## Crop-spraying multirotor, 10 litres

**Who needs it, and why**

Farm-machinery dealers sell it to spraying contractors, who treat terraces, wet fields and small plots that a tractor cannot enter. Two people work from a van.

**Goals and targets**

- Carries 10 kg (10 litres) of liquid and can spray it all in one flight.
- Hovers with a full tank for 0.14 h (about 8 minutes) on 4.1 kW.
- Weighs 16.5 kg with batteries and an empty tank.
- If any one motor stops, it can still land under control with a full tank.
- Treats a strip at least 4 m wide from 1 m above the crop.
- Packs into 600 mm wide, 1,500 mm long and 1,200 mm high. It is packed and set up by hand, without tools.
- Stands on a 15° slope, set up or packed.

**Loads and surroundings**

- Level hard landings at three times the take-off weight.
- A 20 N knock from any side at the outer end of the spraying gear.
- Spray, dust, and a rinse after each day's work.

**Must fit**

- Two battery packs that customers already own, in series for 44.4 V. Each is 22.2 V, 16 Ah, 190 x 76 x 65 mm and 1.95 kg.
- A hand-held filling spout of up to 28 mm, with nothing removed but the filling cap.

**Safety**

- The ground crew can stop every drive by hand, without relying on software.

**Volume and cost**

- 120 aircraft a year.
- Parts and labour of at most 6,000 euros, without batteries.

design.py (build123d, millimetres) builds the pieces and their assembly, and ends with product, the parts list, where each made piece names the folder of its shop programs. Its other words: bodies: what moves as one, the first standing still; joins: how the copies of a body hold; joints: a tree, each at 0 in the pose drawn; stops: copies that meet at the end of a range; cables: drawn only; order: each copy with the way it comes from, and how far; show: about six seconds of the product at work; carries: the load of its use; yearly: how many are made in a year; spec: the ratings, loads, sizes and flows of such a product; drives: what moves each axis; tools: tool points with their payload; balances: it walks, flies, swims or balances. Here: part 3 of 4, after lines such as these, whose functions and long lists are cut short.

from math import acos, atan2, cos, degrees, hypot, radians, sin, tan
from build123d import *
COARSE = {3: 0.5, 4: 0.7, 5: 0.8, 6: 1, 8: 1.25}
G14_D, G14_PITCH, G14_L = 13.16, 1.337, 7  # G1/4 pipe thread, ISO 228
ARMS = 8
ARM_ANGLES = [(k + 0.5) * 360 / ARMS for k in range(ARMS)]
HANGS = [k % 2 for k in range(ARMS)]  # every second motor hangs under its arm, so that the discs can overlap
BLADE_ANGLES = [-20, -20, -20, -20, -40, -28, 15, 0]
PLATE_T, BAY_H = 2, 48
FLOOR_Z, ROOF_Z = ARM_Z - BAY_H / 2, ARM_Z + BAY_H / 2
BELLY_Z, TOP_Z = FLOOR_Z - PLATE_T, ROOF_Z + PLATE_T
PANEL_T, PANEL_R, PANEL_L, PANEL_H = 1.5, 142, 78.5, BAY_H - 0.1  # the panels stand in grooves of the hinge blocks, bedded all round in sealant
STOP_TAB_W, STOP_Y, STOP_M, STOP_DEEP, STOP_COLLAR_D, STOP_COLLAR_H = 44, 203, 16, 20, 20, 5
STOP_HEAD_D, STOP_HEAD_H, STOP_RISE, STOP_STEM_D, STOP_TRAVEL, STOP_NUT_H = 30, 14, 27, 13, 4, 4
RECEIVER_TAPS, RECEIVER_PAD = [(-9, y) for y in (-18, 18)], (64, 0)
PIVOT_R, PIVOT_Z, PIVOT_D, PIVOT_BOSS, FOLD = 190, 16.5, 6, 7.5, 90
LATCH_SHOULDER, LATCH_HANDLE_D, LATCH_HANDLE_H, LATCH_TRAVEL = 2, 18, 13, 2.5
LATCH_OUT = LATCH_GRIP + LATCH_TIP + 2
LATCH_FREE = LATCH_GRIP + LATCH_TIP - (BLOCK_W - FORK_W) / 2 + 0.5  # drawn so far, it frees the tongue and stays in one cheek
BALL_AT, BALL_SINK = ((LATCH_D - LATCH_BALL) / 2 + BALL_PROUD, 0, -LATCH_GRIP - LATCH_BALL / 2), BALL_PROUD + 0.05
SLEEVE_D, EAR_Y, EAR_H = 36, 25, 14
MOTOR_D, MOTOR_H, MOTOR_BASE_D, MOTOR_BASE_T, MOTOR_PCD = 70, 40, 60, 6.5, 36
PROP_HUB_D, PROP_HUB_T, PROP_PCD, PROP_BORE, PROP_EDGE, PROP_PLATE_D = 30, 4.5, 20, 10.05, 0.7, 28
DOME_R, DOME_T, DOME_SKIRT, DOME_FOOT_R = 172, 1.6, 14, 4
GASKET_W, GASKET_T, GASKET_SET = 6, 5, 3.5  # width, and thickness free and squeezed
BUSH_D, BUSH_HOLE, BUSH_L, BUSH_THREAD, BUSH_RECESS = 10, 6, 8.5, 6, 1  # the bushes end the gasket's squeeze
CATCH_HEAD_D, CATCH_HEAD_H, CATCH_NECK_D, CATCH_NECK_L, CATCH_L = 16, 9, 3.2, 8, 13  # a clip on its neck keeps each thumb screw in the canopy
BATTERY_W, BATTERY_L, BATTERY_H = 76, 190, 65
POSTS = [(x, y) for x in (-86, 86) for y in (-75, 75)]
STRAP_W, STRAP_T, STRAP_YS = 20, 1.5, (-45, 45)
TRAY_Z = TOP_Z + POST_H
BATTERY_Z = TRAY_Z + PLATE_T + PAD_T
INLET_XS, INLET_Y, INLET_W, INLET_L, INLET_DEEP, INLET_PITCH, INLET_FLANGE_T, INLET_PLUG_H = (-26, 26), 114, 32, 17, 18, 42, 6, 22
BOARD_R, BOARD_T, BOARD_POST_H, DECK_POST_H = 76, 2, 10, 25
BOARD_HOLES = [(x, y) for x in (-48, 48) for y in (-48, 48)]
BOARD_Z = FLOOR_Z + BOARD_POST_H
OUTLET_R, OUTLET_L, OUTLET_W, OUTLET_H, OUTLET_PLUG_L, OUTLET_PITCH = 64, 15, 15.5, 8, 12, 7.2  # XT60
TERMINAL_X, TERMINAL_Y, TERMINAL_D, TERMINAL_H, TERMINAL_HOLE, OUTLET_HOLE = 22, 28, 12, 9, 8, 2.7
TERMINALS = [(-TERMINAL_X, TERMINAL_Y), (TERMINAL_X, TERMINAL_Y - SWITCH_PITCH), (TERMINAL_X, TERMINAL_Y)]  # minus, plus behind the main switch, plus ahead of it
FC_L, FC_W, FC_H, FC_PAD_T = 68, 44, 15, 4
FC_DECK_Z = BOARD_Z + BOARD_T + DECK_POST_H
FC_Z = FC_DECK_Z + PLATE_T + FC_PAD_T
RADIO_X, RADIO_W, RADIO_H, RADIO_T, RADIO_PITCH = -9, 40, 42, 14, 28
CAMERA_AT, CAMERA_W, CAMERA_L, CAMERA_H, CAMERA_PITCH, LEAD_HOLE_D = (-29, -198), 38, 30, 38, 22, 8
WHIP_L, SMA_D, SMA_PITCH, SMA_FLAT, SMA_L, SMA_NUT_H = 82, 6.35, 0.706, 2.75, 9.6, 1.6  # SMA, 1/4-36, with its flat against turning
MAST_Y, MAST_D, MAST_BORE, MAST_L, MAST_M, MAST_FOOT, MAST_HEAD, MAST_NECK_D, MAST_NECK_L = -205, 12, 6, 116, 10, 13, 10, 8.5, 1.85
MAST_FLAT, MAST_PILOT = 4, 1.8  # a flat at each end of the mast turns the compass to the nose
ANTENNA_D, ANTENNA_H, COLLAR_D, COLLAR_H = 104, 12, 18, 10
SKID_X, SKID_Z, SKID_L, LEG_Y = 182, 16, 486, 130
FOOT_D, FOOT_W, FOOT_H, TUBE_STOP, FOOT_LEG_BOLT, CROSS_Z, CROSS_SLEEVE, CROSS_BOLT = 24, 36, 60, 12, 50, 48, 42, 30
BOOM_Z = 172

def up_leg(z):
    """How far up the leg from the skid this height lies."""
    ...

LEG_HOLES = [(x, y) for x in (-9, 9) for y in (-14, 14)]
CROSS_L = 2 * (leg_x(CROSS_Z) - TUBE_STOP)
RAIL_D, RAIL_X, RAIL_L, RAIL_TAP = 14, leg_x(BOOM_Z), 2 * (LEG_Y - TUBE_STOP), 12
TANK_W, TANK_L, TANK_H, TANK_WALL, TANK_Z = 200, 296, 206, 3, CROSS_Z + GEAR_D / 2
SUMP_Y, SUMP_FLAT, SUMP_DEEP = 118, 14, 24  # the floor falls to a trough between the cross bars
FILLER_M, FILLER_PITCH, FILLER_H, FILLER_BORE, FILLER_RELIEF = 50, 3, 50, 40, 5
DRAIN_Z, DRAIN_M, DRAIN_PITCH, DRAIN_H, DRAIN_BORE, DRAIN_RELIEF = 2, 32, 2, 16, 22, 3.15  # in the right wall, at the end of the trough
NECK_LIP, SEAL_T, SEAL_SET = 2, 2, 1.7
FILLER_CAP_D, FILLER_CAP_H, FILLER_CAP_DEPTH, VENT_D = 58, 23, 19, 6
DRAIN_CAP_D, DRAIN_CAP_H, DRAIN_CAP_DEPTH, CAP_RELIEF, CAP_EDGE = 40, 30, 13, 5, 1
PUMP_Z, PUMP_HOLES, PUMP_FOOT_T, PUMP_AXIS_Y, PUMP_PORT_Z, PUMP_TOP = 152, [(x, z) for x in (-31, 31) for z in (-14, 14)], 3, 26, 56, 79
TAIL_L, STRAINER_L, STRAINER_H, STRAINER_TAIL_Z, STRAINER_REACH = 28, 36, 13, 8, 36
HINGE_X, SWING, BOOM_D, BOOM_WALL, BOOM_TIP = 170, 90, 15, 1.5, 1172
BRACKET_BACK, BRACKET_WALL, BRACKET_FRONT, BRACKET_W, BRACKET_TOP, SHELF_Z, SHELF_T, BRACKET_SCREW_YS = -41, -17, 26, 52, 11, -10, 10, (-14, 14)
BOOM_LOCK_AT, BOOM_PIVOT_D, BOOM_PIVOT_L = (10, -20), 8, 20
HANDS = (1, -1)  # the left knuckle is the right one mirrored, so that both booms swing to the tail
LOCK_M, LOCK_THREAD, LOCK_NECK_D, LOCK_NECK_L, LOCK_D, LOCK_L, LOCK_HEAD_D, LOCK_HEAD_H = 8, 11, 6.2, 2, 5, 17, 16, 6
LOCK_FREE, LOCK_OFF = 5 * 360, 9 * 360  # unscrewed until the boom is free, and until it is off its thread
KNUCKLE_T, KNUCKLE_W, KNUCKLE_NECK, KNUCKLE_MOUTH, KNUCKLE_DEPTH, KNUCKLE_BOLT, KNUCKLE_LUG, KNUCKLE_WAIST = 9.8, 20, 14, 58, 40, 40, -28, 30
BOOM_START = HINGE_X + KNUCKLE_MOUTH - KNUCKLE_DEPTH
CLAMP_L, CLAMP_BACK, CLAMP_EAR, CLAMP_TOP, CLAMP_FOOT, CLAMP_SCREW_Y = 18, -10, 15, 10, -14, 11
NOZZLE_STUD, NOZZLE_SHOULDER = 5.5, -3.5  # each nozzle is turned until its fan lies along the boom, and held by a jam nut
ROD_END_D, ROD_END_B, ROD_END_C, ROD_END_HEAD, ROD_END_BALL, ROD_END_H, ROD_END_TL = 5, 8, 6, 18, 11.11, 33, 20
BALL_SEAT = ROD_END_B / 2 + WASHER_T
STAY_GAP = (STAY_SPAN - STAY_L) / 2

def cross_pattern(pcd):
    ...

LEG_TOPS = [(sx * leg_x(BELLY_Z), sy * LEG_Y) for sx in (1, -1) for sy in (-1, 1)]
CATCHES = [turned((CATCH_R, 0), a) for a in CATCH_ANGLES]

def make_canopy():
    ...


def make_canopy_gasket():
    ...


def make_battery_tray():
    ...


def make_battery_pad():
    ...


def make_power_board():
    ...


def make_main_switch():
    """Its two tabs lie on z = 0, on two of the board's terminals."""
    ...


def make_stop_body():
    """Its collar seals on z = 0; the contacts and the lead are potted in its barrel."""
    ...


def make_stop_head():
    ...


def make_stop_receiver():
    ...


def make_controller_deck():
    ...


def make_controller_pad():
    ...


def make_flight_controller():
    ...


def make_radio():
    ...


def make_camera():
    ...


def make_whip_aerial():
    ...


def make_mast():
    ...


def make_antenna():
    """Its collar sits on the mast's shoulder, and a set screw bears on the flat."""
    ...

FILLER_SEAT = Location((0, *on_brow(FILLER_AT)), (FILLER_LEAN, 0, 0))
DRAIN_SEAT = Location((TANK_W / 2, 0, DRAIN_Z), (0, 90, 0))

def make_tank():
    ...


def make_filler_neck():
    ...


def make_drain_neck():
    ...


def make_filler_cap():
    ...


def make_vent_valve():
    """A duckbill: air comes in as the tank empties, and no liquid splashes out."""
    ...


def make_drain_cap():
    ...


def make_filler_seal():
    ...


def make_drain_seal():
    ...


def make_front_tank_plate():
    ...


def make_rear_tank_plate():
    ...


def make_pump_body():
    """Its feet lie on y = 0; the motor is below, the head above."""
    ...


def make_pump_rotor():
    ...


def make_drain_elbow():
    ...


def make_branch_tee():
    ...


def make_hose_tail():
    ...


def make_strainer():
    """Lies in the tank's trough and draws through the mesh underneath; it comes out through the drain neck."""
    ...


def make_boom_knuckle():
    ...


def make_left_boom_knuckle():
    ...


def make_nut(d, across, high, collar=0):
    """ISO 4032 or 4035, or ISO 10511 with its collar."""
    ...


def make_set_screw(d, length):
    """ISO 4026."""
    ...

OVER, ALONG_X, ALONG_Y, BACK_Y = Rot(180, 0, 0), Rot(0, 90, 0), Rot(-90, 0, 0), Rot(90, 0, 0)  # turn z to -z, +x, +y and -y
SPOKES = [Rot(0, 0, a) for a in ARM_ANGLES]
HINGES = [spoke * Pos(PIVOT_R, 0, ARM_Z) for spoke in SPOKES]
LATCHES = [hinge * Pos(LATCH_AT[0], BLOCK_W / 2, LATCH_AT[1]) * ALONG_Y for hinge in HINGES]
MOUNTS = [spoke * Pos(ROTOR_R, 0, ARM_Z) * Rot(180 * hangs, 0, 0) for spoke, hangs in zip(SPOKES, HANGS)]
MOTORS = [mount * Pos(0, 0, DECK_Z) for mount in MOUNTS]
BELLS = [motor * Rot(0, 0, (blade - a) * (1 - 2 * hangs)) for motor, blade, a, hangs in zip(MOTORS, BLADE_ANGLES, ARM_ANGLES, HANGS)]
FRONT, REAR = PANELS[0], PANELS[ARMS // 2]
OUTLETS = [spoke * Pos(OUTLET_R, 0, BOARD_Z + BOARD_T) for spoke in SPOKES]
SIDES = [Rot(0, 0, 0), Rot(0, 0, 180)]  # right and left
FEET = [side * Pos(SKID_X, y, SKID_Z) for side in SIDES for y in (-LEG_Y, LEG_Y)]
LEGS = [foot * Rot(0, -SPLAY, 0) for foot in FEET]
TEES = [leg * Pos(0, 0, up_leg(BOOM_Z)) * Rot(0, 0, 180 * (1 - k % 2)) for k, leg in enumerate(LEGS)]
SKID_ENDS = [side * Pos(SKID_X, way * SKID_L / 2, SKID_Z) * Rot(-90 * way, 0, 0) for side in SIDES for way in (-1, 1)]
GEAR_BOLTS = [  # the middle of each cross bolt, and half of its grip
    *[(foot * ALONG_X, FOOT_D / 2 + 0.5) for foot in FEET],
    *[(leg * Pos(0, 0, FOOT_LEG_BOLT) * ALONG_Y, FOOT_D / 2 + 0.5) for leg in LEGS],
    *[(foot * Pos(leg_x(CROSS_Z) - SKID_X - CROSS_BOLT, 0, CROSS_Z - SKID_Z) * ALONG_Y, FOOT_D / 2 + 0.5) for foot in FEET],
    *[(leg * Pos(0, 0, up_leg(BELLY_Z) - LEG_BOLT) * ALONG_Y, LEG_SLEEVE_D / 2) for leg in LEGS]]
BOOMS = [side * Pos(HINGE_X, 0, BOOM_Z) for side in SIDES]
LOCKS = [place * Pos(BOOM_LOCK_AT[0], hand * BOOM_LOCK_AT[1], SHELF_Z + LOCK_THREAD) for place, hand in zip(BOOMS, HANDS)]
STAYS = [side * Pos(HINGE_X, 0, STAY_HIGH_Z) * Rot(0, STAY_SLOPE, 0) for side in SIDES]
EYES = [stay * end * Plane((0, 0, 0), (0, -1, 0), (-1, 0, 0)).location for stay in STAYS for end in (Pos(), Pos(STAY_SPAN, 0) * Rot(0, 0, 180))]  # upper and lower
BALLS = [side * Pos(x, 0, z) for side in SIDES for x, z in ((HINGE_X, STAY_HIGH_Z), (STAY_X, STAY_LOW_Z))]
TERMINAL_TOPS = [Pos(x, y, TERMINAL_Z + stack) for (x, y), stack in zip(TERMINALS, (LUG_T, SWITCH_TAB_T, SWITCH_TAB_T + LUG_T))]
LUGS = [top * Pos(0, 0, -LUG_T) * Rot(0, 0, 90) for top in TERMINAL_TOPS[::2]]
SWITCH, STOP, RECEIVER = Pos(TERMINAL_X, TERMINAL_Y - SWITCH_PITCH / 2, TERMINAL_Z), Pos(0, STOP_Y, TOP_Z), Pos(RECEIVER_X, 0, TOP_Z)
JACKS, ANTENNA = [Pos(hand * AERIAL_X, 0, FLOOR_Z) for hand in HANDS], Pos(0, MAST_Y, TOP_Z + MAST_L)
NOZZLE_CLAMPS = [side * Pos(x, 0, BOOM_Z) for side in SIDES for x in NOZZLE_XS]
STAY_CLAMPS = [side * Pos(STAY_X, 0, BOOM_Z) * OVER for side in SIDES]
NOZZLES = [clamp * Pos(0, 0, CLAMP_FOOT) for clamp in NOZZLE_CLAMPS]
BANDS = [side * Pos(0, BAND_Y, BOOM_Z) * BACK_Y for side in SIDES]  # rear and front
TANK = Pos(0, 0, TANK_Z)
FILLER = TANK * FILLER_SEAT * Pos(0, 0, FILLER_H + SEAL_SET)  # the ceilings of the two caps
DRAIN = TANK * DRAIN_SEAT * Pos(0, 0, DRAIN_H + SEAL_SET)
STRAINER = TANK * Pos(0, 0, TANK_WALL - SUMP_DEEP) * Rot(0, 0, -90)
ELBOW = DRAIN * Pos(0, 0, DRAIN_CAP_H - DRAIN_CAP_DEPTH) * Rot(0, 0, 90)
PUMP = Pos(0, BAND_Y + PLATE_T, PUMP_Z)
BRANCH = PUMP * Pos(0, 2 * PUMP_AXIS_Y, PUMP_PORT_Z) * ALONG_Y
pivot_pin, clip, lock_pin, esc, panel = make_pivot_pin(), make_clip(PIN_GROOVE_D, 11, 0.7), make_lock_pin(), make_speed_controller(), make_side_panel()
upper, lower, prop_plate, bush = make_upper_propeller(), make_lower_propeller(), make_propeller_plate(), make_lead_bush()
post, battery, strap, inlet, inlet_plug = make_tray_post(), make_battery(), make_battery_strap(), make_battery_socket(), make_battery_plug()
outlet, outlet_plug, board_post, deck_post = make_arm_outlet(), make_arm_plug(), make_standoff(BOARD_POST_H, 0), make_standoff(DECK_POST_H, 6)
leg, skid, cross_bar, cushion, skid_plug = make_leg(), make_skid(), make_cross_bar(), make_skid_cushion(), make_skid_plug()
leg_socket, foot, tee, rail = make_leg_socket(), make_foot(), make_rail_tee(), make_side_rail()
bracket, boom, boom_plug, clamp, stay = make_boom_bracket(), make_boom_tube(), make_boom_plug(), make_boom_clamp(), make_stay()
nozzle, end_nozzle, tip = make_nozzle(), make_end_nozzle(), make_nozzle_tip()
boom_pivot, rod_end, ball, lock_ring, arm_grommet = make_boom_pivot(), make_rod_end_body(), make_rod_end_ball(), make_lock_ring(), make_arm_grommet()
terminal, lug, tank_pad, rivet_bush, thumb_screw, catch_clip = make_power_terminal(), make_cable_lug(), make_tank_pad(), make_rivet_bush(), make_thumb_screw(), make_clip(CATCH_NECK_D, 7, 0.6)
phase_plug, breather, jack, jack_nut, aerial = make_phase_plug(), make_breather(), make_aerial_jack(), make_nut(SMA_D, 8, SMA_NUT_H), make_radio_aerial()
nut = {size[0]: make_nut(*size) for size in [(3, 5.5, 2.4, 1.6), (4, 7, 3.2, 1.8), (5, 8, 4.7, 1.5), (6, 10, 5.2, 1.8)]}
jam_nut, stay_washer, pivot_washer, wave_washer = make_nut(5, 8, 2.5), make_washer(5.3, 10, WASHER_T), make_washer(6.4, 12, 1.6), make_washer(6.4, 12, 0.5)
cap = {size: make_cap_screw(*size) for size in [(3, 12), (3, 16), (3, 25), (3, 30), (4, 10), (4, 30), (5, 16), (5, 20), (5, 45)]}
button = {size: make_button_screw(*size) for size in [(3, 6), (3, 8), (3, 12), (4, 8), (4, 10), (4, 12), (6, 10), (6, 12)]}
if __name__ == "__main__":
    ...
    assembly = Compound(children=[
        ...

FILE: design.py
        *[place * Pos(0, 0, MOTOR_H + PROP_HUB_T) * prop_plate for place in BELLS],  # Propeller plate
        *[place * Pos(x, y, MOTOR_H + PROP_HUB_T + PLATE_T) * button[3, 12] for place in BELLS for x, y in cross_pattern(PROP_PCD)],  # Propeller screw
        Pos(0, 0, TOP_Z) * make_canopy_gasket(),  # Canopy gasket-1
        Pos(0, 0, TOP_Z + GASKET_SET) * make_canopy(),  # Canopy-1
        *[Pos(x, y, TOP_Z + GASKET_SET + DOME_T) * thumb_screw for x, y in CATCHES],  # Canopy screw
        *[Pos(x, y, TOP_Z + GASKET_SET) * OVER * catch_clip for x, y in CATCHES],  # Canopy clip
        *[Pos(x, y, TOP_Z) * rivet_bush for x, y in CATCHES],  # Rivet bush
        *[Pos(x, y, TOP_Z) * post for x, y in POSTS],  # Tray post
        *[Pos(x, y, ROOF_Z) * OVER * button[4, 8] for x, y in POSTS],  # Post screw
        Pos(0, 0, TRAY_Z) * make_battery_tray(),  # Battery tray-1
        *[Pos(x, y, TRAY_Z + PLATE_T) * button[4, 8] for x, y in POSTS],  # Tray screw
        Pos(0, 0, TRAY_Z + PLATE_T) * make_battery_pad(),  # Battery pad-1
        *[Pos(way * BATTERY_W / 2, 0, BATTERY_Z) * battery for way in (-1, 1)],  # Battery
        *[Pos(0, y, TRAY_Z) * strap for y in STRAP_YS],  # Battery strap
        *[Pos(x, INLET_Y, TOP_Z) * inlet for x in INLET_XS],  # Battery socket
        *[Pos(x + way * INLET_PITCH / 2, INLET_Y, ROOF_Z) * OVER * button[3, 8] for x in INLET_XS for way in (-1, 1)],  # Inlet screw
        *[Pos(x, INLET_Y, TOP_Z + INLET_FLANGE_T) * inlet_plug for x in INLET_XS],  # Battery plug
        *[Pos(x, y, FLOOR_Z) * board_post for x, y in BOARD_HOLES],  # Board standoff
        *[Pos(x, y, BELLY_Z) * OVER * button[3, 6] for x, y in BOARD_HOLES],  # Standoff screw
        Pos(0, 0, BOARD_Z) * make_power_board(),  # Power board-1
        *[Pos(x, y, BOARD_Z + BOARD_T) * terminal for x, y in TERMINALS],  # Power terminal
        SWITCH * make_main_switch(),  # Main switch-1
        STOP * make_stop_body(),  # Stop button body-1
        STOP * make_stop_head(),  # Stop button head-1
        STOP * Pos(0, 0, -PLATE_T) * OVER * make_nut(STOP_M, STOP_COLLAR_D - 1, STOP_NUT_H),  # Stop button nut-1
        RECEIVER * make_stop_receiver(),  # Stop receiver-1
        *[RECEIVER * Pos(x, y, -PLATE_T) * OVER * button[3, 8] for x, y in RECEIVER_TAPS],  # Receiver screw
        *[place * lug for place in LUGS],  # Cable lug
        *[place * wave_washer for place in TERMINAL_TOPS],  # Terminal washer
        *[place * Pos(0, 0, 0.5) * button[6, 10] for place in TERMINAL_TOPS[:2]],  # Terminal screw
        TERMINAL_TOPS[2] * Pos(0, 0, 0.5) * button[6, 12],  # Long terminal screw-1
        *[place * outlet for place in OUTLETS],  # Arm outlet
        *[place * Pos(OUTLET_L, 0) * outlet_plug for place in OUTLETS],  # Arm plug
        *[Pos(x, y, BOARD_Z + BOARD_T) * deck_post for x, y in BOARD_HOLES],  # Deck standoff
        Pos(0, 0, FC_DECK_Z) * make_controller_deck(),  # Controller deck-1
        *[Pos(x, y, FC_DECK_Z + PLATE_T) * button[3, 8] for x, y in BOARD_HOLES],  # Deck screw
        Pos(0, 0, FC_Z - FC_PAD_T) * make_controller_pad(),  # Controller pad-1
        Pos(0, 0, FC_Z) * make_flight_controller(),  # Flight controller-1
        FRONT * Pos(RADIO_X, 0, PANEL_T) * make_radio(),  # Radio-1
        *[FRONT * Pos(RADIO_X + way * RADIO_PITCH / 2, 0) * OVER * button[3, 8] for way in (-1, 1)],  # Radio screw
        *[place * jack for place in JACKS],  # Aerial jack
        *[place * Pos(0, 0, -PLATE_T) * OVER * jack_nut for place in JACKS],  # Aerial nut
        *[place * Pos(0, 0, -PLATE_T - SMA_NUT_H) * OVER * aerial for place in JACKS],  # Radio aerial
        Pos(*CAMERA_AT, TOP_Z) * make_camera(),  # Camera-1
        *[Pos(*CAMERA_AT, ROOF_Z) * Pos(way * CAMERA_PITCH / 2, 0) * OVER * button[3, 8] for way in (-1, 1)],  # Camera screw
        Pos(*CAMERA_AT, TOP_Z + CAMERA_H) * make_whip_aerial(),  # Whip aerial-1
        Pos(0, MAST_Y, TOP_Z) * make_mast(),  # Mast-1
        Pos(0, MAST_Y, ROOF_Z) * OVER * make_nut(MAST_M, 16, 8.4),  # Mast nut-1
        ANTENNA * make_antenna(),  # Antenna-1
        ANTENNA * Pos(0, -COLLAR_D / 2, COLLAR_H / 2) * BACK_Y * make_set_screw(3, COLLAR_D / 2 - MAST_FLAT),  # Antenna screw-1
        *[place * Pos(0, 0, up_leg(BELLY_Z)) * leg_socket for place in LEGS],  # Leg socket
        *[Pos(x + u, y + v, FLOOR_Z) * button[4, 8] for x, y in LEG_TOPS for u, v in LEG_HOLES],  # Leg screw
        *[place * Pos(0, 0, TUBE_STOP) * leg for place in LEGS],  # Leg
        *[place * foot for place in FEET],  # Foot
        *[place * tee for place in TEES],  # Rail tee
        *[side * Pos(RAIL_X, 0, BOOM_Z) * ALONG_Y * rail for side in SIDES],  # Side rail
        *[side * Pos(SKID_X, -SKID_L / 2, SKID_Z) * ALONG_Y * skid for side in SIDES],  # Skid
        *[place * OVER * cushion for place in SKID_ENDS],  # Skid cushion
        *[place * skid_plug for place in SKID_ENDS],  # Skid plug
        *[Pos(-CROSS_L / 2, y, CROSS_Z) * ALONG_X * cross_bar for y in (-LEG_Y, LEG_Y)],  # Cross bar
        *[place * Pos(0, 0, half) * cap[3, 30] for place, half in GEAR_BOLTS[:12]],  # Foot bolt
        *[place * Pos(0, 0, half) * cap[3, 25] for place, half in GEAR_BOLTS[12:]],  # Leg bolt
        *[place * Pos(0, 0, -half) * OVER * nut[3] for place, half in GEAR_BOLTS],  # Gear nut
        TANK * make_tank(),  # Tank-1
        TANK * FILLER_SEAT * make_filler_neck(),  # Filler neck-1
        TANK * DRAIN_SEAT * make_drain_neck(),  # Drain neck-1
        FILLER * Pos(0, 0, -FILLER_CAP_DEPTH) * make_filler_cap(),  # Filler cap-1
        FILLER * OVER * make_filler_seal(),  # Filler seal-1
        FILLER * Pos(0, 0, FILLER_CAP_H - FILLER_CAP_DEPTH) * make_vent_valve(),  # Vent valve-1
        DRAIN * Pos(0, 0, -DRAIN_CAP_DEPTH) * make_drain_cap(),  # Drain cap-1
        DRAIN * OVER * make_drain_seal(),  # Drain seal-1
        DRAIN * OVER * make_hose_tail(),  # Hose tail-1
        STRAINER * make_strainer(),  # Strainer-1
        ELBOW * make_drain_elbow(),  # Drain elbow-1
        BANDS[0] * make_rear_tank_plate(),  # Rear tank plate-1
        BANDS[1] * make_front_tank_plate(),  # Front tank plate-1
        *[place * Pos(0, PUMP_Z - BOOM_Z) * tank_pad for place in BANDS],  # Tank pad
        *[place * Pos(x, 0, -PLATE_T) * OVER * cap[5, 45] for place in BANDS for x in (-RAIL_X, RAIL_X)],  # Rail bolt
        *[PUMP * Pos(x, -PLATE_T, z) * BACK_Y * button[4, 12] for x, z in PUMP_HOLES],  # Pump bolt
        PUMP * make_pump_body(),  # Pump body-1
        PUMP * Pos(0, PUMP_AXIS_Y) * make_pump_rotor(),  # Pump rotor-1
        *[PUMP * Pos(x, PUMP_FOOT_T, z) * ALONG_Y * Rot(0, 0, 30) * nut[4] for x, z in PUMP_HOLES],  # Pump nut
        BRANCH * make_branch_tee(),  # Branch tee-1
        *[place * bracket for place in BOOMS],  # Boom bracket
        *[side * Pos(RAIL_X, y, BOOM_Z + BRACKET_TOP) * cap[4, 30] for side in SIDES for y in BRACKET_SCREW_YS],  # Bracket screw
        BOOMS[0] * make_boom_knuckle(),  # Boom knuckle-1
        BOOMS[1] * make_left_boom_knuckle(),  # Left boom knuckle-1
        *[place * lock_pin for place in LOCKS],  # Lock pin
        *[place * Pos(0, 0, (KNUCKLE_T - LOCK_THREAD) / 2) * lock_ring for place in LOCKS],  # Lock ring
        *[place * Pos(0, 0, SHELF_Z - SHELF_T) * boom_pivot for place in BOOMS],  # Boom pivot
        *[place * Pos(0, 0, SHELF_Z - SHELF_T) * OVER * pivot_washer for place in BOOMS],  # Pivot washer
        *[place * Pos(0, 0, SHELF_Z - SHELF_T - 1.6) * OVER * nut[6] for place in BOOMS],  # Pivot nut
        *[side * Pos(BOOM_START, 0, BOOM_Z) * ALONG_X * boom for side in SIDES],  # Boom tube
        *[side * Pos(BOOM_TIP, 0, BOOM_Z) * ALONG_X * boom_plug for side in SIDES],  # Boom plug
        *[place * Pos(KNUCKLE_BOLT, KNUCKLE_W / 2) * ALONG_Y * cap[3, 25] for place in BOOMS],  # Boom bolt
        *[place * Pos(KNUCKLE_BOLT, -KNUCKLE_W / 2) * BACK_Y * nut[3] for place in BOOMS],  # Boom nut
        *[place * clamp for place in NOZZLE_CLAMPS],  # Nozzle clamp
        *[place * clamp for place in STAY_CLAMPS],  # Stay clamp
        *[place * Pos(0, CLAMP_SCREW_Y, CLAMP_TOP) * cap[3, 16] for place in NOZZLE_CLAMPS + STAY_CLAMPS],  # Clamp screw
        *[place * nozzle for place in NOZZLES[0:2] + NOZZLES[3:5]],  # Nozzle
        *[place * end_nozzle for place in NOZZLES[2::3]],  # End nozzle
        *[place * tip for place in NOZZLES[0:2] + NOZZLES[3:5]],  # Nozzle tip
        *[place * tip for place in NOZZLES[2::3]],  # End nozzle tip
        *[place * OVER * jam_nut for place in NOZZLES],  # Nozzle nut
        *[place * Pos(STAY_GAP, 0) * ALONG_X * stay for place in STAYS],  # Stay
        *[place * rod_end for place in EYES],  # Rod end body
        *[place * BACK_Y * ball for place in BALLS],  # Rod end ball
        *[place * Pos(0, 0, -STAY_GAP) * jam_nut for place in EYES],  # Jam nut
        *[place * Pos(0, 0, z) * stay_washer for place in BALLS for z in (ROD_END_B / 2, -BALL_SEAT)],  # Stay washer
        *[place * Pos(0, 0, BALL_SEAT + PLATE_T) * cap[5, 20] for place in BALLS[0::2]],  # Stay bolt
        *[place * Pos(0, 0, -BALL_SEAT) * OVER * nut[5] for place in BALLS[0::2]],  # Stay nut
        *[place * Pos(0, 0, BALL_SEAT) * cap[5, 16] for place in BALLS[1::2]],  # Stay screw
    ])


# ---------------------------------------------------------------- the product's lists
def at(place, x=0, y=0, z=0):
    return [round(v, 3) for v in (place * Pos(x, y, z)).position]


def way(place, x=0, y=0, z=0):
    return [round(v, 5) for v in (place * Pos(x, y, z)).position - place.position]


def lot(name, k, each=1):
    """The copies of a piece that belong to the k-th set (from 0) of so many."""
    return [f"{name}-{k * each + n + 1}" for n in range(each)]


def put(copies, side=None, travel=40, **more):
    return {"put": copies, **({"from": side, "travel": travel} if side else {}), **more}


def made(folder, material, finish, **more):
    return {"folder": folder, "material": material, "finish": finish, **more}


def bought(name, material, finish, grams, *threads, **more):
    return {"bought": name, "material": material, "finish": finish, "grams": grams, **({"threads": list(threads)} if threads else {}), **more}


def thread(male, d, start, end, pitch=None):
    return {"male": male, "d": d, "pitch": pitch or COARSE[d], "from": list(start), "to": list(end)}


def tapped(d, points, z0, z1):
    return [thread(False, d, (x, y, z0), (x, y, z1)) for x, y in points]


def propeller_of(k):
    return lot("Lower propeller" if HANGS[k] else "Upper propeller", k // 2)


def nozzles_of(s):
    return [*zip(lot("Nozzle", s, 2), lot("Nozzle tip", s, 2)), (*lot("End nozzle", s), *lot("End nozzle tip", s))]


WORLD, ABOVE, BELOW, AHEAD, BEHIND = Location(), [0, 0, 1], [0, 0, -1], [0, -1, 0], [0, 1, 0]
PLATE, BAR, BLACK, SILVER, WHITE = "aluminium 7075-T6", "aluminium 6061-T6", "black anodised", "aluminium", "#e9ebee plastic"
MOTOR = "brushless outrunner motor 6215, 180 KV, 12S, 50.4 V 50 A, shaft 10"
PUMP_NAME = "diaphragm pump with brushless motor 48 V 60 W, its controller and pressure cut-out, 5 l/min, 3.5 bar, IP67"
ROD_END = "rod end M5, male, right-hand, bore 5, 4.2 kN"
ARM_PIN = "ball lock pin 6 x 40, round handle, stainless, 16 kN double shear"
STOP_NAME = "emergency stop button 16 mm, 30 mm head, twist release, 1 NC, IP67, with potted lead"
KNUCKLES = ["Boom knuckle-1", "Left boom knuckle-1"]
NOZZLE, END_NOZZLE = (f"spray nozzle body with anti-drip valve and flat fan tip 110-01, push-in {kind} for 8 mm hose" for kind in ("tee", "elbow"))
G14_STUD = thread(True, G14_D, (0, 0, 0), (0, 0, -G14_L), G14_PITCH)
SCREWS = {"ISO7380 M4x10": ["Bottom screw", "Top screw"], "ISO7380 M4x8": ["Post screw", "Tray screw", "Leg screw"], "ISO7380 M4x12": ["Pump bolt"],
          "ISO7380 M6x10": ["Terminal screw"], "ISO7380 M6x12": ["Long terminal screw"],
          "ISO7380 M3x6": ["Standoff screw"], "ISO7380 M3x8": ["Deck screw", "Camera screw", "Inlet screw", "Radio screw", "Receiver screw"], "ISO7380 M3x12": ["Lid screw", "Propeller screw"],
          "ISO4762 M3x12": ["Socket screw", "Mount screw"], "ISO4762 M3x16": ["Clamp screw"], "ISO4762 M3x25": ["Boom bolt", "Leg bolt"], "ISO4762 M3x30": ["Foot bolt"],
          "ISO4762 M4x10": ["Motor screw"], "ISO4762 M4x30": ["Bracket screw"], "ISO4762 M5x16": ["Stay screw"], "ISO4762 M5x20": ["Stay bolt"], "ISO4762 M5x45": ["Rail bolt"],
          "ISO10511 M3": ["Gear nut", "Boom nut"], "ISO10511 M4": ["Pump nut"], "ISO7040 M5": ["Stay nut"], "ISO7040 M6": ["Pivot nut"], "ISO4035 M5": ["Jam nut", "Nozzle nut"],
          "ISO4032 M10x1": ["Mast nut"], "ISO7089 M5": ["Stay washer"], "ISO7089 M6": ["Pivot washer"], "DIN137 M6": ["Terminal washer"], "ISO4026 M3x5": ["Antenna screw"],
          "DIN6799 5": ["Pivot clip"], "DIN6799 3.2": ["Canopy clip"]}

pieces = {
    "Bottom plate": made("bottom_plate", PLATE, BLACK),
    "Top plate": made("top_plate", PLATE, BLACK),
    "Side panel": made("side_panel", PLATE, BLACK),
    "Front panel": made("front_panel", PLATE, BLACK),
    "Rear panel": made("rear_panel", PLATE, BLACK),
    "Hinge block": made("hinge_block", BAR, BLACK),
    "Arm socket": made("arm_socket", BAR, SILVER),
    "Pivot pin": made("pivot_pin", "stainless steel 420", "stainless steel"),
    "Lock pin": made("lock_pin", "stainless steel 420", "stainless steel", threads=[thread(True, LOCK_M, (0, 0, -LOCK_NECK_L), (0, 0, -LOCK_THREAD))]),
    "Arm tube": made("arm_tube", BAR, BLACK),
    "Motor mount": made("motor_mount", BAR, BLACK),
    "Mount lid": made("mount_lid", BAR, BLACK),
    "Propeller plate": made("propeller_plate", PLATE, SILVER),
    "Canopy": made("canopy", "ASA", "#0b0b0d plastic"),
    "Canopy gasket": made("canopy_gasket", "foam", "black foam"),
    "Tray post": made("tray_post", BAR, "red anodised"),
    "Battery tray": made("battery_tray", PLATE, BLACK),
    "Battery pad": made("battery_pad", "rubber EPDM", "black rubber"),

    "Power board": made("power_board", "FR4", "green"),
    "Controller deck": made("controller_deck", PLATE, BLACK),
    "Controller pad": made("controller_pad", "foam", "black foam"),
    "Mast": made("mast", PLATE, BLACK),
    "Leg socket": made("leg_socket", BAR, BLACK),
    "Leg": made("leg", BAR, BLACK),
    "Skid": made("skid", BAR, BLACK),
    "Cross bar": made("cross_bar", BAR, BLACK),
    "Side rail": made("side_rail", BAR, BLACK),
    "Foot": made("foot", "PA12", "black plastic"),
    "Rail tee": made("rail_tee", "PA12", "black plastic"),
    "Skid cushion": made("skid_cushion", "foam", "#e0444a foam"),
    "Tank": made("tank", "HDPE", WHITE),
    "Filler neck": made("filler_neck", "HDPE", WHITE, threads=[thread(True, FILLER_M, (0, 0, FILLER_H), (0, 0, NECK_LIP + FILLER_RELIEF), FILLER_PITCH)]),
    "Drain neck": made("drain_neck", "HDPE", WHITE, threads=[thread(True, DRAIN_M, (0, 0, DRAIN_H), (0, 0, NECK_LIP + DRAIN_RELIEF), DRAIN_PITCH)]),
    "Filler cap": made("filler_cap", "acetal (POM)", "#2f55c4 plastic", threads=[thread(False, FILLER_M, (0, 0, 0), (0, 0, FILLER_CAP_DEPTH - CAP_RELIEF), FILLER_PITCH)]),
    "Drain cap": made("drain_cap", "acetal (POM)", "black plastic", threads=[thread(False, DRAIN_M, (0, 0, 0), (0, 0, DRAIN_CAP_DEPTH - CAP_RELIEF), DRAIN_PITCH)]),
    "Filler seal": made("filler_seal", "rubber EPDM", "black rubber"),
    "Drain seal": made("drain_seal", "rubber EPDM", "black rubber"),
    "Front tank plate": made("front_tank_plate", "aluminium 5052-H32", "#47525e paint"),
    "Rear tank plate": made("rear_tank_plate", "aluminium 5052-H32", "#47525e paint"),
    "Tank pad": made("tank_pad", "foam", "black foam"),
    "Boom bracket": made("boom_bracket", BAR, BLACK),
    "Boom knuckle": made("boom_knuckle", BAR, BLACK, threads=tapped(LOCK_M, [BOOM_LOCK_AT], SHELF_Z + KNUCKLE_T, SHELF_Z)),
    "Left boom knuckle": made("left_boom_knuckle", BAR, BLACK, threads=tapped(LOCK_M, [(BOOM_LOCK_AT[0], -BOOM_LOCK_AT[1])], SHELF_Z + KNUCKLE_T, SHELF_Z)),
    "Boom tube": made("boom_tube", PLATE, BLACK),
    "Nozzle clamp": made("boom_clamp", BAR, SILVER),
    "Stay clamp": made("boom_clamp", BAR, BLACK),
    "Stay": made("stay", BAR, BLACK),
    "Motor base": bought(MOTOR, "aluminium 7075", BLACK, 48, *tapped(4, cross_pattern(MOTOR_PCD), 0, MOTOR_BASE_T)),
    "Motor stator": bought(MOTOR, "copper on silicon steel", "copper", 165),
    "Motor bearing": bought(MOTOR, "bearing steel", "steel", 9),
    "Motor bell": bought(MOTOR, "aluminium and steel", BLACK, 85, *tapped(3, cross_pattern(PROP_PCD), MOTOR_H, MOTOR_H - 7)),
    "Motor magnets": bought(MOTOR, "neodymium", "nickel", 39),
    "Upper propeller": bought("carbon fibre propeller 22 x 7.2, clockwise, balanced, 10 bore and four M3 on 20, 8000 rpm", "carbon fibre laminate", "#25272b plastic", 56),
    "Lower propeller": bought("carbon fibre propeller 22 x 7.2, anticlockwise, balanced, 10 bore and four M3 on 20, 8000 rpm", "carbon fibre laminate", "#25272b plastic", 56),
    "Speed controller": bought("potted brushless speed controller 6S to 14S, 60 V (bears surges of 100 V) 60 A, 80 A peak, current limit settable", "aluminium and resin", "dark grey plastic", 60),
    "Phase plug": bought("sleeved bullet plug 3.5 mm, gold-plated, 60 A", "brass", "black plastic", 0.8),
    "Breather": bought("snap-in membrane breather for a 6 mm hole, IP67", "PA6", "#d8d8d8 plastic", 0.2),
    "Arm pin": bought(ARM_PIN, "stainless steel 304", "stainless steel", 13),
    "Arm pin handle": bought(ARM_PIN, "PA6", "black plastic", 3.4),
    "Arm pin button": bought(ARM_PIN, "aluminium", BLACK, 0.4),
    "Arm pin ball": bought(ARM_PIN, "stainless steel 420", "stainless steel", 0.04),
    **dict.fromkeys(("Socket pin", "Mount pin"), bought("slotted spring pin ISO 8752 3 x 6, heavy duty, stainless", "stainless spring steel 301", "stainless steel", 0.2, flexible=True)),
    "Battery": bought("lithium polymer battery 6S 22.2 V 16 Ah 25C, with protection board and thermistor", "lithium polymer", "#2a4a8c plastic", 1950),
    "Battery strap": bought("hook-and-loop webbing strap 20 x 600", "fabric", "black fabric", 12, flexible=True),
    "Battery socket": bought("anti-spark panel socket, 10 mm contacts, 250 A, 500 A peak", "PA6", "yellow plastic", 42, *tapped(3, [(-INLET_PITCH / 2, 0), (INLET_PITCH / 2, 0)], 0, INLET_FLANGE_T)),
    "Battery plug": bought("anti-spark plug, 10 mm contacts, 250 A, 500 A peak", "PA6", "yellow plastic", 34),
    "Main switch": bought("solid-state battery switch 100 V 200 A, 400 A for 10 s, with soft start, overload and short-circuit trip, stop loop and start input, M6 tabs 50 apart",
                          "copper and aluminium", BLACK, 80),
    "Stop button body": bought(STOP_NAME, "PA6", "black plastic", 12, thread(True, STOP_M, (0, 0, -STOP_DEEP), (0, 0, 0), 1)),
    "Stop button head": bought(STOP_NAME, "PA6", "red plastic", 6),
    "Stop button nut": bought("panel nut M16 x 1, 4 high", "PA6", "black plastic", 1, thread(False, STOP_M, (0, 0, 0), (0, 0, STOP_NUT_H), 1)),
    "Stop receiver": bought("radio stop 868 MHz 25 mW with hand-held button, hard-wired code without software; receiver 12 to 60 V 1 W, -100 dBm, built-in aerial, relay 1 NC, IP54",
                            "PA6", "red plastic", 35, *tapped(3, RECEIVER_TAPS, 0, 8)),
    "Power terminal": bought("solder terminal for boards, M6 tapped through, 12 x 9, 250 A, 500 A peak", "brass", "tin", 7, thread(False, 6, (0, 0, TERMINAL_H), (0, 0, -BOARD_T))),
    "Cable lug": bought("bare ring terminal 16 mm2, M6", "copper, tinned", "tin", 5),
    "Arm outlet": bought("XT60PW-F board socket, 60 A peak", "PA6", "yellow plastic", 4),
    "Arm plug": bought("XT60 plug, 60 A peak", "PA6", "yellow plastic", 4),
    "Flight controller": bought("flight controller 5 V 2.5 W with gyros, accelerometers and barometer, two supply inputs, 10 PWM outputs, IP65", "aluminium", SILVER, 60),
    "Radio": bought("control and telemetry radio 2.4 GHz, 5 V 1 W, two aerial ports, IP65", "ABS", "#3b4752 plastic", 30, *tapped(3, [(-RADIO_PITCH / 2, 0), (RADIO_PITCH / 2, 0)], 0, 7)),
    "Aerial jack": bought("SMA bulkhead jack, right-angled, with O-ring and coaxial lead", "brass", "brass", 6, thread(True, SMA_D, (0, 0, -SMA_L), (0, 0, 0), SMA_PITCH)),
    "Aerial nut": bought("SMA panel nut 1/4-36", "brass", "brass", 0.3, thread(False, SMA_D, (0, 0, 0), (0, 0, SMA_NUT_H), SMA_PITCH)),
    "Radio aerial": bought("dipole aerial 2.4 GHz with swivel knee, SMA", "TPE", "black plastic", 9, thread(False, SMA_D, (0, 0, 0), (0, 0, 7), SMA_PITCH)),
    "Camera": bought("pilot's camera with video transmitter 12 to 60 V 3 W, IP65", "aluminium", "#36505f paint", 55, *tapped(3, [(-CAMERA_PITCH / 2, 0), (CAMERA_PITCH / 2, 0)], 0, 8),
                     thread(True, SMA_D, (0, 0, CAMERA_H + 5), (0, 0, CAMERA_H), SMA_PITCH)),
    "Whip aerial": bought("whip aerial 5.8 GHz, SMA", "TPE", "grey plastic", 8, thread(False, SMA_D, (0, 0, 0), (0, 0, 7), SMA_PITCH)),
    "Antenna": bought("GNSS antenna with receiver and compass 5 V 0.5 W, keyed socket for a 10 mm mast", "ASA and aluminium", "black plastic", 74,
                      thread(False, 3, (0, -COLLAR_D / 2, COLLAR_H / 2), (0, -MAST_FLAT, COLLAR_H / 2))),
    "Pump body": bought(PUMP_NAME, "PA6 and aluminium", "black plastic", 310, thread(False, G14_D, (0, 2 * PUMP_AXIS_Y, PUMP_PORT_Z), (0, 2 * PUMP_AXIS_Y - G14_L - 2, PUMP_PORT_Z), G14_PITCH)),
    "Pump rotor": bought(PUMP_NAME, "steel", "steel", 80),
    "Drain elbow": bought("push-in elbow G1/4, 12 mm tube, 10 bar", "PBT", "black plastic", 27, G14_STUD),
    "Branch tee": bought("push-in branch tee G1/4, 8 mm tube, 10 bar", "PBT", "black plastic", 22, G14_STUD),
    "Hose tail": bought("hose barb fitting G1/4, hose 8 mm, straight, acetal", "acetal", "white plastic", 4, G14_STUD),
    "Strainer": bought("weighted foot strainer for 8 mm hose, 50 mesh", "stainless steel 316", "stainless steel", 22),
    "Vent valve": bought("rubber duckbill vent valve for a 6 mm hole in a 4 mm wall, opens inward at 5 mbar", "rubber FKM", "black rubber", 0.6),
    "Rod end body": bought(ROD_END, "zinc steel", "zinc steel", 9.2, thread(True, ROD_END_D, (0, 0, -ROD_END_H), (0, 0, ROD_END_TL - ROD_END_H))),
    "Rod end ball": bought(ROD_END, "bearing steel", "chrome", 3.8),
    "Lock ring": {"bought": "ORING 7.5x1.5", "material": "rubber NBR", "finish": "black rubber"},
    "Nozzle": bought(NOZZLE, "PP", "black plastic", 42, thread(True, 5, (0, 0, NOZZLE_SHOULDER), (0, 0, NOZZLE_STUD))),
    "End nozzle": bought(END_NOZZLE, "PP", "black plastic", 41, thread(True, 5, (0, 0, NOZZLE_SHOULDER), (0, 0, NOZZLE_STUD))),
    "Nozzle tip": bought(NOZZLE, "acetal", "white plastic", 2),
    "End nozzle tip": bought(END_NOZZLE, "acetal", "white plastic", 2),
    "Skid plug": bought("ribbed end plug for tube 16 x 1", "polyethylene", "black plastic", 1, flexible=True),
    "Boom plug": bought("ribbed end plug for tube 15 x 1.5", "polyethylene", "black plastic", 1, flexible=True),
    "Lead bush": bought("split rubber sleeve grommet for an 11 mm hole, three bores 3, 12 long", "rubber", "black rubber", 1.1),
    "Floor grommet": bought("split rubber grommet for a 12 mm hole, bore 5, 2 mm panel", "rubber", "black rubber", 0.9),
    "Arm grommet": bought("split rubber sealing plug for a 22 mm hole, bores 4.2, 4.2 and 2.4", "rubber EPDM", "black rubber", 2.8),
    "Panel grommet": bought("split rubber grommet for a 12 mm hole, two bores 3, 1.5 mm panel", "rubber", "black rubber", 0.8),
    "Rear grommet": bought("split rubber grommet for a 12 mm hole, bore 4, 1.5 mm panel", "rubber", "black rubber", 0.8),
    "Board standoff": bought("brass board spacer M3 x 10, tapped through", "brass", "brass", 1.8, thread(False, 3, (0, 0, 0), (0, 0, 5)), thread(False, 3, (0, 0, BOARD_POST_H), (0, 0, 5))),
    "Deck standoff": bought("brass board spacer M3 x 25 with a 6 mm stud", "brass", "brass", 5.4, thread(True, 3, (0, 0, 0), (0, 0, -6)), thread(False, 3, (0, 0, DECK_POST_H), (0, 0, DECK_POST_H - 8))),
    "Canopy screw": bought("captive knurled thumb screw M4 x 13, neck 3.2 x 8, aluminium head 16 x 9", "stainless steel 303", BLACK, 6, thread(True, 4, (0, 0, -CATCH_NECK_L), (0, 0, -CATCH_L))),
    "Rivet bush": bought("blind rivet nut M4 with spacer head 10 x 3.5, for 2 mm sheet", "stainless steel 303", "stainless steel", 2.6,
                         thread(False, 4, (0, 0, BUSH_THREAD - BUSH_L), (0, 0, -BUSH_L)), set=True),
    "Boom pivot": bought("shoulder screw 8 x 20, M6, ISO 7379, stainless", "stainless steel 304", "stainless steel", 15.1, thread(True, 6, (0, 0, -2.6), (0, 0, -11))),
    **{name: {"bought": size, "material": "stainless steel 304", "finish": "stainless steel"} for size, names in SCREWS.items() for name in names},
}

# Bolts through printed fittings are cross pins, drawn up to 1 N m at most.
bodies, joints, stops, drives = {"frame": ["Bottom plate-1"]}, [], [], []
joins = [["Canopy gasket-1", "Top plate-1", "glue"], ["Battery pad-1", "Battery tray-1", "glue"], ["Controller pad-1", "Controller deck-1", "glue"],
         ["Flight controller-1", "Controller pad-1", "glue"], ["Tank pad-1", "Rear tank plate-1", "glue"], ["Tank pad-2", "Front tank plate-1", "glue"],
         ["Filler neck-1", "Tank-1", "weld"], ["Drain neck-1", "Tank-1", "weld"],  # spun on by friction, without filler
         ["Vent valve-1", "Filler cap-1", "press"], ["Strainer-1", "Tank-1", "rests"],  # the strainer is also held by its hose
         *[[bush, "Top plate-1", "stake"] for bush in lot("Rivet bush", 0, 4)],
         *[[panel, "Bottom plate-1", "glue"] for panel in ("Front panel-1", "Rear panel-1", *lot("Side panel", 0, ARMS - 2))],  # polyurethane sealant
         *[[post, "Power board-1", "solder"] for post in lot("Power terminal", 0, 3)],
         *[[f"Battery plug-{n}", f"Battery socket-{n}", "press"] for n in (1, 2)],  # held by their sprung contacts and pulled by hand
         *[[f"Arm plug-{k + 1}", f"Arm outlet-{k + 1}", "press"] for k in range(ARMS)],  # held by their sprung contacts and pulled by hand
         *[[strap, pack, "tie"] for strap in lot("Battery strap", 0, 2) for pack in lot("Battery", 0, 2)],  # closed by hook and loop
         *[[f"Skid cushion-{k + 1}", f"Skid-{k // 2 + 1}", "glue"] for k in range(4)], *[[f"Skid plug-{k + 1}", f"Skid-{k // 2 + 1}", "press"] for k in range(4)]]
SPINS = [1 if hangs else -1 for hangs in HANGS]
BLADES_ALONG_ARM = [(arm - blade) * spin % 180 for arm, blade, spin in zip(ARM_ANGLES, BLADE_ANGLES, SPINS)]
for k, (hinge, motor, spin) in enumerate(zip(HINGES, MOTORS, SPINS)):
    n = k + 1
    bodies[f"arm {n}"] = [copy for name, each in [("Arm socket", 1), ("Socket screw", 2), ("Arm tube", 1), ("Motor mount", 1), ("Mount screw", 2), ("Mount lid", 1), ("Lid screw", 4),
                                                  ("Speed controller", 1), ("Motor base", 1), ("Motor stator", 1), ("Motor bearing", 2), ("Motor screw", 4), ("Lead bush", 1),
                                                  ("Socket pin", 1), ("Mount pin", 1), ("Breather", 1), ("Phase plug", 3)]
                          for copy in lot(name, k, each)]
    bodies[f"rotor {n}"] = [f"Motor bell-{n}", f"Motor magnets-{n}", *propeller_of(k), f"Propeller plate-{n}", *lot("Propeller screw", k, 4)]
    bodies |= {f"arm lock {n}": [f"Arm pin-{n}", f"Arm pin handle-{n}"], f"lock button {n}": [f"Arm pin button-{n}"], f"lock ball {n}": [f"Arm pin ball-{n}"]}
    released = {f"lock button {n}": LATCH_TRAVEL, f"lock ball {n}": BALL_SINK}
    joints += [
        {"name": f"arm lock {n}", "type": "slide", "on": "frame", "moves": f"arm lock {n}", "at": at(LATCHES[k]), "axis": way(hinge, y=1), "range": [0, LATCH_OUT], "comes_out": True,
         "after": released},
        {"name": f"lock ball {n}", "type": "slide", "on": f"arm lock {n}", "moves": f"lock ball {n}", "at": at(LATCHES[k], *BALL_AT), "axis": way(hinge, x=-1), "range": [0, BALL_SINK],
         "after": {f"lock button {n}": LATCH_TRAVEL}},
        {"name": f"lock button {n}", "type": "slide", "on": f"arm lock {n}", "moves": f"lock button {n}", "at": at(LATCHES[k], z=LATCH_SHOULDER + LATCH_HANDLE_H),
         "axis": way(hinge, y=-1), "range": [0, LATCH_TRAVEL]},
        # The aircraft stands on its skids while it is folded; the same pin holds each arm open and upright.
        {"name": f"fold {n}", "type": "hinge", "on": "frame", "moves": f"arm {n}", "at": at(hinge, z=PIVOT_Z), "axis": way(hinge, y=-1), "range": [0, FOLD],
         "after": {**released, f"arm lock {n}": LATCH_FREE, f"rotor {n}": BLADES_ALONG_ARM[k]}, "holds_by": [f"Arm pin-{n}", f"Arm socket-{n}"]},
        {"name": f"rotor {n}", "type": "hinge", "on": f"arm {n}", "moves": f"rotor {n}", "at": at(motor), "axis": [0, 0, spin]}]
    stops += [{"joint": f"fold {n}", "at": end, "between": [f"Arm socket-{n}", f"Hinge block-{n}"]} for end in (0, FOLD)]
    drives += [{"joint": f"rotor {n}", "by": [f"Motor stator-{n}", f"Motor bell-{n}"], "rated": 1.2, "peak": 2.6, "speed": 39000}]
    joins += [[f"Arm socket-{n}", f"Arm tube-{n}", "clamp"], [f"Motor mount-{n}", f"Arm tube-{n}", "clamp"], [f"Speed controller-{n}", f"Mount lid-{n}", "glue"],
              [f"Arm outlet-{n}", "Power board-1", "solder"], [f"Arm grommet-{n}", f"Hinge block-{n}", "press"], [f"Lead bush-{n}", f"Motor mount-{n}", "press"],
              [f"Socket pin-{n}", f"Arm socket-{n}", "press"], [f"Mount pin-{n}", f"Motor mount-{n}", "press"], [f"Breather-{n}", f"Motor mount-{n}", "snap"],
              *[[plug, f"Speed controller-{n}", "press"] for plug in lot("Phase plug", k, 3)]]  # held by their sprung contacts and pulled by hand
for s, (side, name) in enumerate(zip(BOOMS, ("right", "left"))):
    n, lock = s + 1, f"Lock pin-{s + 1}"
    bodies[f"{name} boom"] = [KNUCKLES[s], *(f"{piece}-{n}" for piece in ("Boom tube", "Boom plug", "Boom bolt", "Boom nut", "Stay clamp", "Stay", "Stay screw")),
                              *lot("Rod end body", s, 2), *lot("Jam nut", s, 2), *lot("Rod end ball", 2 * s + 1), *lot("Stay washer", 2 * s + 1, 2),
                              *lot("Nozzle clamp", s, 3), *lot("Nozzle nut", s, 3), *lot("Clamp screw", s, 3), f"Clamp screw-{7 + s}", *(copy for pair in nozzles_of(s) for copy in pair)]
    bodies[f"{name} boom lock"] = [lock, f"Lock ring-{n}"]
    joints += [
        {"name": f"{name} boom", "type": "hinge", "on": "frame", "moves": f"{name} boom", "at": at(side), "axis": [0, 0, HANDS[s]], "range": [0, SWING],
         "after": {f"{name} boom lock": LOCK_FREE}, "holds_by": [lock, f"Boom bracket-{n}"]},
        {"name": f"{name} boom lock", "type": "screw", "on": f"{name} boom", "moves": f"{name} boom lock", "at": at(LOCKS[s]), "axis": ABOVE, "pitch": COARSE[LOCK_M],
         "range": [0, LOCK_OFF], "comes_out": True}]
    stops += [{"joint": f"{name} boom", "at": end, "between": [KNUCKLES[s], f"Boom bracket-{n}"]} for end in (0, SWING)]
    joins += [[f"Boom plug-{n}", f"Boom tube-{n}", "press"], *[[copy, f"Boom tube-{n}", "clamp"] for copy in (*lot("Nozzle clamp", s, 3), f"Stay clamp-{n}")]]
bodies |= {"pump": ["Pump rotor-1"], "filler cap": ["Filler cap-1", "Filler seal-1", "Vent valve-1"], "drain cap": ["Drain cap-1", "Drain seal-1", "Hose tail-1", "Drain elbow-1"],
           "stop button": ["Stop button head-1"]}
joints += [{"name": "pump", "type": "hinge", "on": "frame", "moves": "pump", "at": at(PUMP, y=PUMP_AXIS_Y), "axis": ABOVE},
           {"name": "filler cap", "type": "screw", "on": "frame", "moves": "filler cap", "at": at(FILLER), "axis": way(FILLER, z=1), "pitch": FILLER_PITCH, "range": [0, 2160], "comes_out": True},
           # The hose is let out of the elbow's collet first; the strainer follows the cap out.
           {"name": "drain cap", "type": "screw", "on": "frame", "moves": "drain cap", "at": at(DRAIN), "axis": way(DRAIN, z=1), "pitch": DRAIN_PITCH, "range": [0, 2160], "comes_out": True},
           {"name": "stop button", "type": "slide", "on": "frame", "moves": "stop button", "at": at(STOP, z=STOP_RISE), "axis": BELOW, "range": [0, STOP_TRAVEL]}]
drives += [{"joint": "pump", "by": ["Pump body-1", "Pump rotor-1"], "rated": 0.19, "peak": 0.4, "speed": 18000}]


def gear_bolts(numbers):
    bolts = lot("Foot bolt", 0, 12) + lot("Leg bolt", 0, 4)
    return [step for k in numbers for step in (put([bolts[k]], way(GEAR_BOLTS[k][0], z=1)), put([f"Gear nut-{k + 1}"], way(GEAR_BOLTS[k][0], z=-1), 10))]


def side_frame(s):
    side, pair = SIDES[s], (2 * s, 2 * s + 1)
    up, down, ends = way(LEGS[2 * s], z=1), way(LEGS[2 * s], z=-1), [(k, way(SKID_ENDS[k], z=1)) for k in pair]
    return {"group": f"side frame {s + 1}", "steps": [
        put(lot("Side rail", s)), put(lot("Boom bracket", s), way(side, y=1), 150), put(lot("Bracket screw", s, 2), ABOVE),
        *[put([f"Rail tee-{k + 1}"], out) for k, out in ends], put(lot("Leg", s, 2), down, 170), put(lot("Leg socket", s, 2), up, 50), put(lot("Foot", s, 2), down, 60),
        put(lot("Skid", s), way(side, y=1), 400), *gear_bolts([4 * row + k for row in (0, 1, 3) for k in pair]),
        *[step for k, out in ends for step in (put([f"Skid cushion-{k + 1}"], out, 100), put([f"Skid plug-{k + 1}"], out, 15))]]}


def lock_steps(n):
    return [{"group": f"lock {n}", "steps": [put([f"Lock pin-{n}"]), put([f"Lock ring-{n}"], BELOW, 20)]}, put([f"@lock {n}"], ABOVE, 20)]


def hinge_steps(k):
    """Each hinge is built and locked on the bench; the lock pin is held with its button pressed, so that its ball sinks."""
    n, hinge = k + 1, HINGES[k]
    return [
        {"group": f"fork {n}", "steps": [
            put([f"Hinge block-{n}"]), put([f"Arm socket-{n}"], way(hinge, x=1), 65), put([f"Pivot pin-{n}"], way(hinge, y=-1), 55), put([f"Pivot clip-{n}"], ABOVE, 12)]},
        {"group": f"hinge {n}", "steps": [
            put([f"Arm pin{part}-{n}" for part in ("", " handle", " button", " ball")]),
            put([f"@fork {n}"], way(hinge, y=-1), LATCH_OUT + EAR_Y, aside={f"Arm pin ball-{n}": way(hinge, x=-BALL_SINK)})]}]


def arm_steps(k):
    n, top, under, out = k + 1, way(MOUNTS[k], z=1), way(MOUNTS[k], z=-1), way(HINGES[k], x=1)
    inward = [-v for v in out]
    return [
        {"group": f"lid {n}", "steps": [put([f"Mount lid-{n}"]), put([f"Speed controller-{n}"], top, 20), put(lot("Phase plug", k, 3), out, 8)]},
        {"group": f"arm {n}", "steps": [
            put([f"Motor mount-{n}"]), put([f"Breather-{n}"], way(MOUNTS[k], y=1), 8),
            put([f"Motor base-{n}", f"Motor stator-{n}", *lot("Motor bearing", k, 2), f"Motor bell-{n}", f"Motor magnets-{n}"], top, 20),
            put([*lot("Motor screw", k, 4), f"Lead bush-{n}"], under, 50), put([f"@lid {n}"], under, 25), put(lot("Lid screw", k, 4), under, 20),
            put([f"Arm tube-{n}"], inward), put([f"Mount pin-{n}"], top, 10), put(lot("Mount screw", k, 2), top, 30)]},
        put([f"@arm {n}"], out, 45), put([f"Socket pin-{n}"], BELOW, 10), put(lot("Socket screw", k, 2), BELOW, 30),
        put([f"Arm grommet-{n}"], inward, 10), put([f"Arm plug-{n}"], path=[way(SPOKES[k], x=10), [0, 0, 60]])]


def boom_steps(s):
    n, side = s + 1, SIDES[s]
    out, ends = way(side, x=1), [(k + 1, way(EYES[k], z=1)) for k in (2 * s, 2 * s + 1)]
    under_plate, over_nut, under_head, over_clamp = lot("Stay washer", s, 4)
    return [
        *[{"group": f"nozzle {3 * s + j + 1}", "steps": [put(list(pair)), put([f"Nozzle nut-{3 * s + j + 1}"], ABOVE, 10)]} for j, pair in enumerate(nozzles_of(s))],
        {"group": f"boom {n}", "steps": [
            put([KNUCKLES[s]]), put([f"Boom tube-{n}"], out), put([f"Boom bolt-{n}"], way(side, y=1), 30), put([f"Boom nut-{n}"], way(side, y=-1), 10),
            put([*lot("Nozzle clamp", s, 3), f"Stay clamp-{n}"], out, 850), put(lot("Clamp screw", s, 3), ABOVE, 20), put([f"Clamp screw-{7 + s}"], BELOW, 20),
            *[put([f"@nozzle {3 * s + j + 1}"], BELOW, 12) for j in range(3)], put([f"Boom plug-{n}"], out, 15)]},
        put([f"@boom {n}"], out, 60), put([f"Boom pivot-{n}"], ABOVE, 35), put([f"Pivot washer-{n}"], BELOW, 15), put([f"Pivot nut-{n}"], BELOW, 15), *lock_steps(n),
        {"group": f"stay {n}", "steps": [
            put([f"Stay-{n}"]), *[step for k, along in ends for step in (put([f"Jam nut-{k}"], along, 10), put([f"Rod end body-{k}", f"Rod end ball-{k}"], along, 15))]]},
        put([f"@stay {n}"], way(side, y=1), 30), put([over_clamp], way(side, x=-1), 16), put([under_head], ABOVE, 10), put([f"Stay screw-{n}"], ABOVE, 20),
        put([under_plate], out, 16), put([f"Stay bolt-{n}"], ABOVE, 25), put([over_nut], BELOW, 12), put([f"Stay nut-{n}"], BELOW, 12)]


def propeller_steps(k):
    top = way(MOUNTS[k], z=1)
    return [put(propeller_of(k), top, 20), put([f"Propeller plate-{k + 1}"], top, 10), put(lot("Propeller screw", k, 4), top, 20)]


order = [
    side_frame(0), side_frame(1), put(["@side frame 1"]), put(lot("Cross bar", 0, 2), [-1, 0, 0]), put(["@side frame 2"], [-1, 0, 0]), *gear_bolts(range(8, 12)),
    *[step for k in range(ARMS) for step in hinge_steps(k)],
    {"group": "floor", "steps": [
        put(["Bottom plate-1"]), *[put([f"@hinge {k + 1}"], ABOVE, 12) for k in range(ARMS)], put(lot("Board standoff", 0, 4) + lot("Aerial jack", 0, 2), ABOVE, 12),
        put(lot("Bottom screw", 0, 32) + lot("Standoff screw", 0, 4) + lot("Aerial nut", 0, 2), BELOW, 15)]},
    put(["@floor"], ABOVE), put(lot("Leg screw", 0, 16), ABOVE, 70), *boom_steps(0), *boom_steps(1),
    {"group": "board", "steps": [put(["Power board-1"]), put(lot("Arm outlet", 0, ARMS) + lot("Power terminal", 0, 3), ABOVE, 10)]},
    put(["@board"], ABOVE, 60), put(lot("Deck standoff", 0, 4), ABOVE, 50), put(["Main switch-1"], ABOVE),
    *[step for k in range(ARMS) for step in arm_steps(k)],
    {"group": "front", "steps": [put(["Front panel-1"]), put(["Radio-1"], AHEAD, 10), put(lot("Radio screw", 0, 2), BEHIND, 10)]},
    put(["@front"], ABOVE, 60), put(["Rear panel-1", *lot("Side panel", 0, ARMS - 2)], ABOVE, 60),
    {"group": "roof", "steps": [
        put(["Top plate-1"]), put(lot("Rivet bush", 0, 4), ABOVE, 12), put(["Canopy gasket-1"], ABOVE, 10),
        put([*lot("Tray post", 0, 4), *lot("Battery socket", 0, 2), "Camera-1", "Mast-1", "Stop receiver-1"], ABOVE, 25), put(["Stop button body-1", "Stop button head-1"], ABOVE, 25),
        put([*lot("Post screw", 0, 4), *lot("Inlet screw", 0, 4), *lot("Camera screw", 0, 2), *lot("Receiver screw", 0, 2), "Mast nut-1", "Stop button nut-1"], BELOW, 20), put(["Whip aerial-1"], ABOVE, 10)]},
    put(["@roof"], ABOVE), put(lot("Top screw", 0, 32), ABOVE, 15), put(["Antenna-1"], ABOVE, 15), put(["Antenna screw-1"], AHEAD, 8),
    put(["Panel grommet-1"], AHEAD, 10), put(["Rear grommet-1"], BEHIND, 10),
    put(lot("Cable lug", 0, 2), ABOVE), put(lot("Terminal washer", 0, 3), ABOVE), put([*lot("Terminal screw", 0, 2), "Long terminal screw-1"], ABOVE),
    put(["Controller deck-1"], ABOVE), put(lot("Deck screw", 0, 4), ABOVE), put(["Controller pad-1"], ABOVE), put(["Flight controller-1"], ABOVE),
    {"group": "drain", "steps": [
        put(["Drain cap-1"]), put(["Drain seal-1"], way(DRAIN, z=-1), 20), put(["Hose tail-1"], way(DRAIN, z=-1), 25), put(["Drain elbow-1"], way(DRAIN, z=1), 10)]},
    {"group": "filler", "steps": [put(["Filler cap-1"]), put(["Filler seal-1"], way(FILLER, z=-1), 25), put(["Vent valve-1"], way(FILLER, z=1), 15)]},
    {"group": "tank", "steps": [
        put(["Tank-1"]), put(["Filler neck-1"], way(FILLER, z=1), 10), put(["Drain neck-1"], way(DRAIN, z=1), 10),
        put(["Strainer-1"], path=[[0, 0, DRAIN_Z + SUMP_DEEP - TANK_WALL - STRAINER_H / 2], [150, 0, 0]])]},
    {"group": "front plate", "steps": [put(["Front tank plate-1"]), put(["Tank pad-2"], BEHIND, 20)]},
    {"group": "pump", "steps": [
        put(["Rear tank plate-1"]), put(["Pump body-1", "Pump rotor-1"], BEHIND, 15), put(lot("Pump bolt", 0, 4), AHEAD, 15), put(lot("Pump nut", 0, 4), BEHIND, 60),
        put(["Tank pad-1"], AHEAD, 20), put(["Branch tee-1"], BEHIND, 10)]},
    put(["@tank"], path=[[0, -110, SUMP_DEEP + 1], [0, -270, 0]]), put(["@drain"], way(DRAIN, z=1), 130), put(["@filler"], way(FILLER, z=1), 25),
    put(["@pump"], BEHIND, 60), put(lot("Rail bolt", 0, 2), BEHIND, 50), put(["@front plate"], AHEAD, 70), put(lot("Rail bolt", 1, 2), AHEAD, 50),
    put(["Floor grommet-1"], ABOVE, 10), put(lot("Radio aerial", 0, 2), BELOW, 8),
    put(["Battery tray-1"], ABOVE), put(lot("Tray screw", 0, 4), ABOVE, 15), put(["Battery pad-1"], ABOVE), put(["Battery-1"], ABOVE), put(["Battery-2"], ABOVE),
    put(lot("Battery strap", 0, 2), in_place="threaded"), put(lot("Battery plug", 0, 2), ABOVE, 20),
    *[step for k in range(ARMS) for step in propeller_steps(k)],
    {"group": "canopy", "steps": [put(["Canopy-1"]), put(lot("Canopy screw", 0, 4), ABOVE, 15), put(lot("Canopy clip", 0, 4), [-1, 0, 0], 8)]},
    put(["@canopy"], path=[[0, 0, 32], [0, 30, 0], [0, 0, 150]])]


def cable(d, finish, *points):
    """Each point: a body, a place, and position and heading there."""
    return {"d": d, "finish": finish, "through": [[body, at(place, *point), way(place, *heading)] for body, place, point, heading in points]}
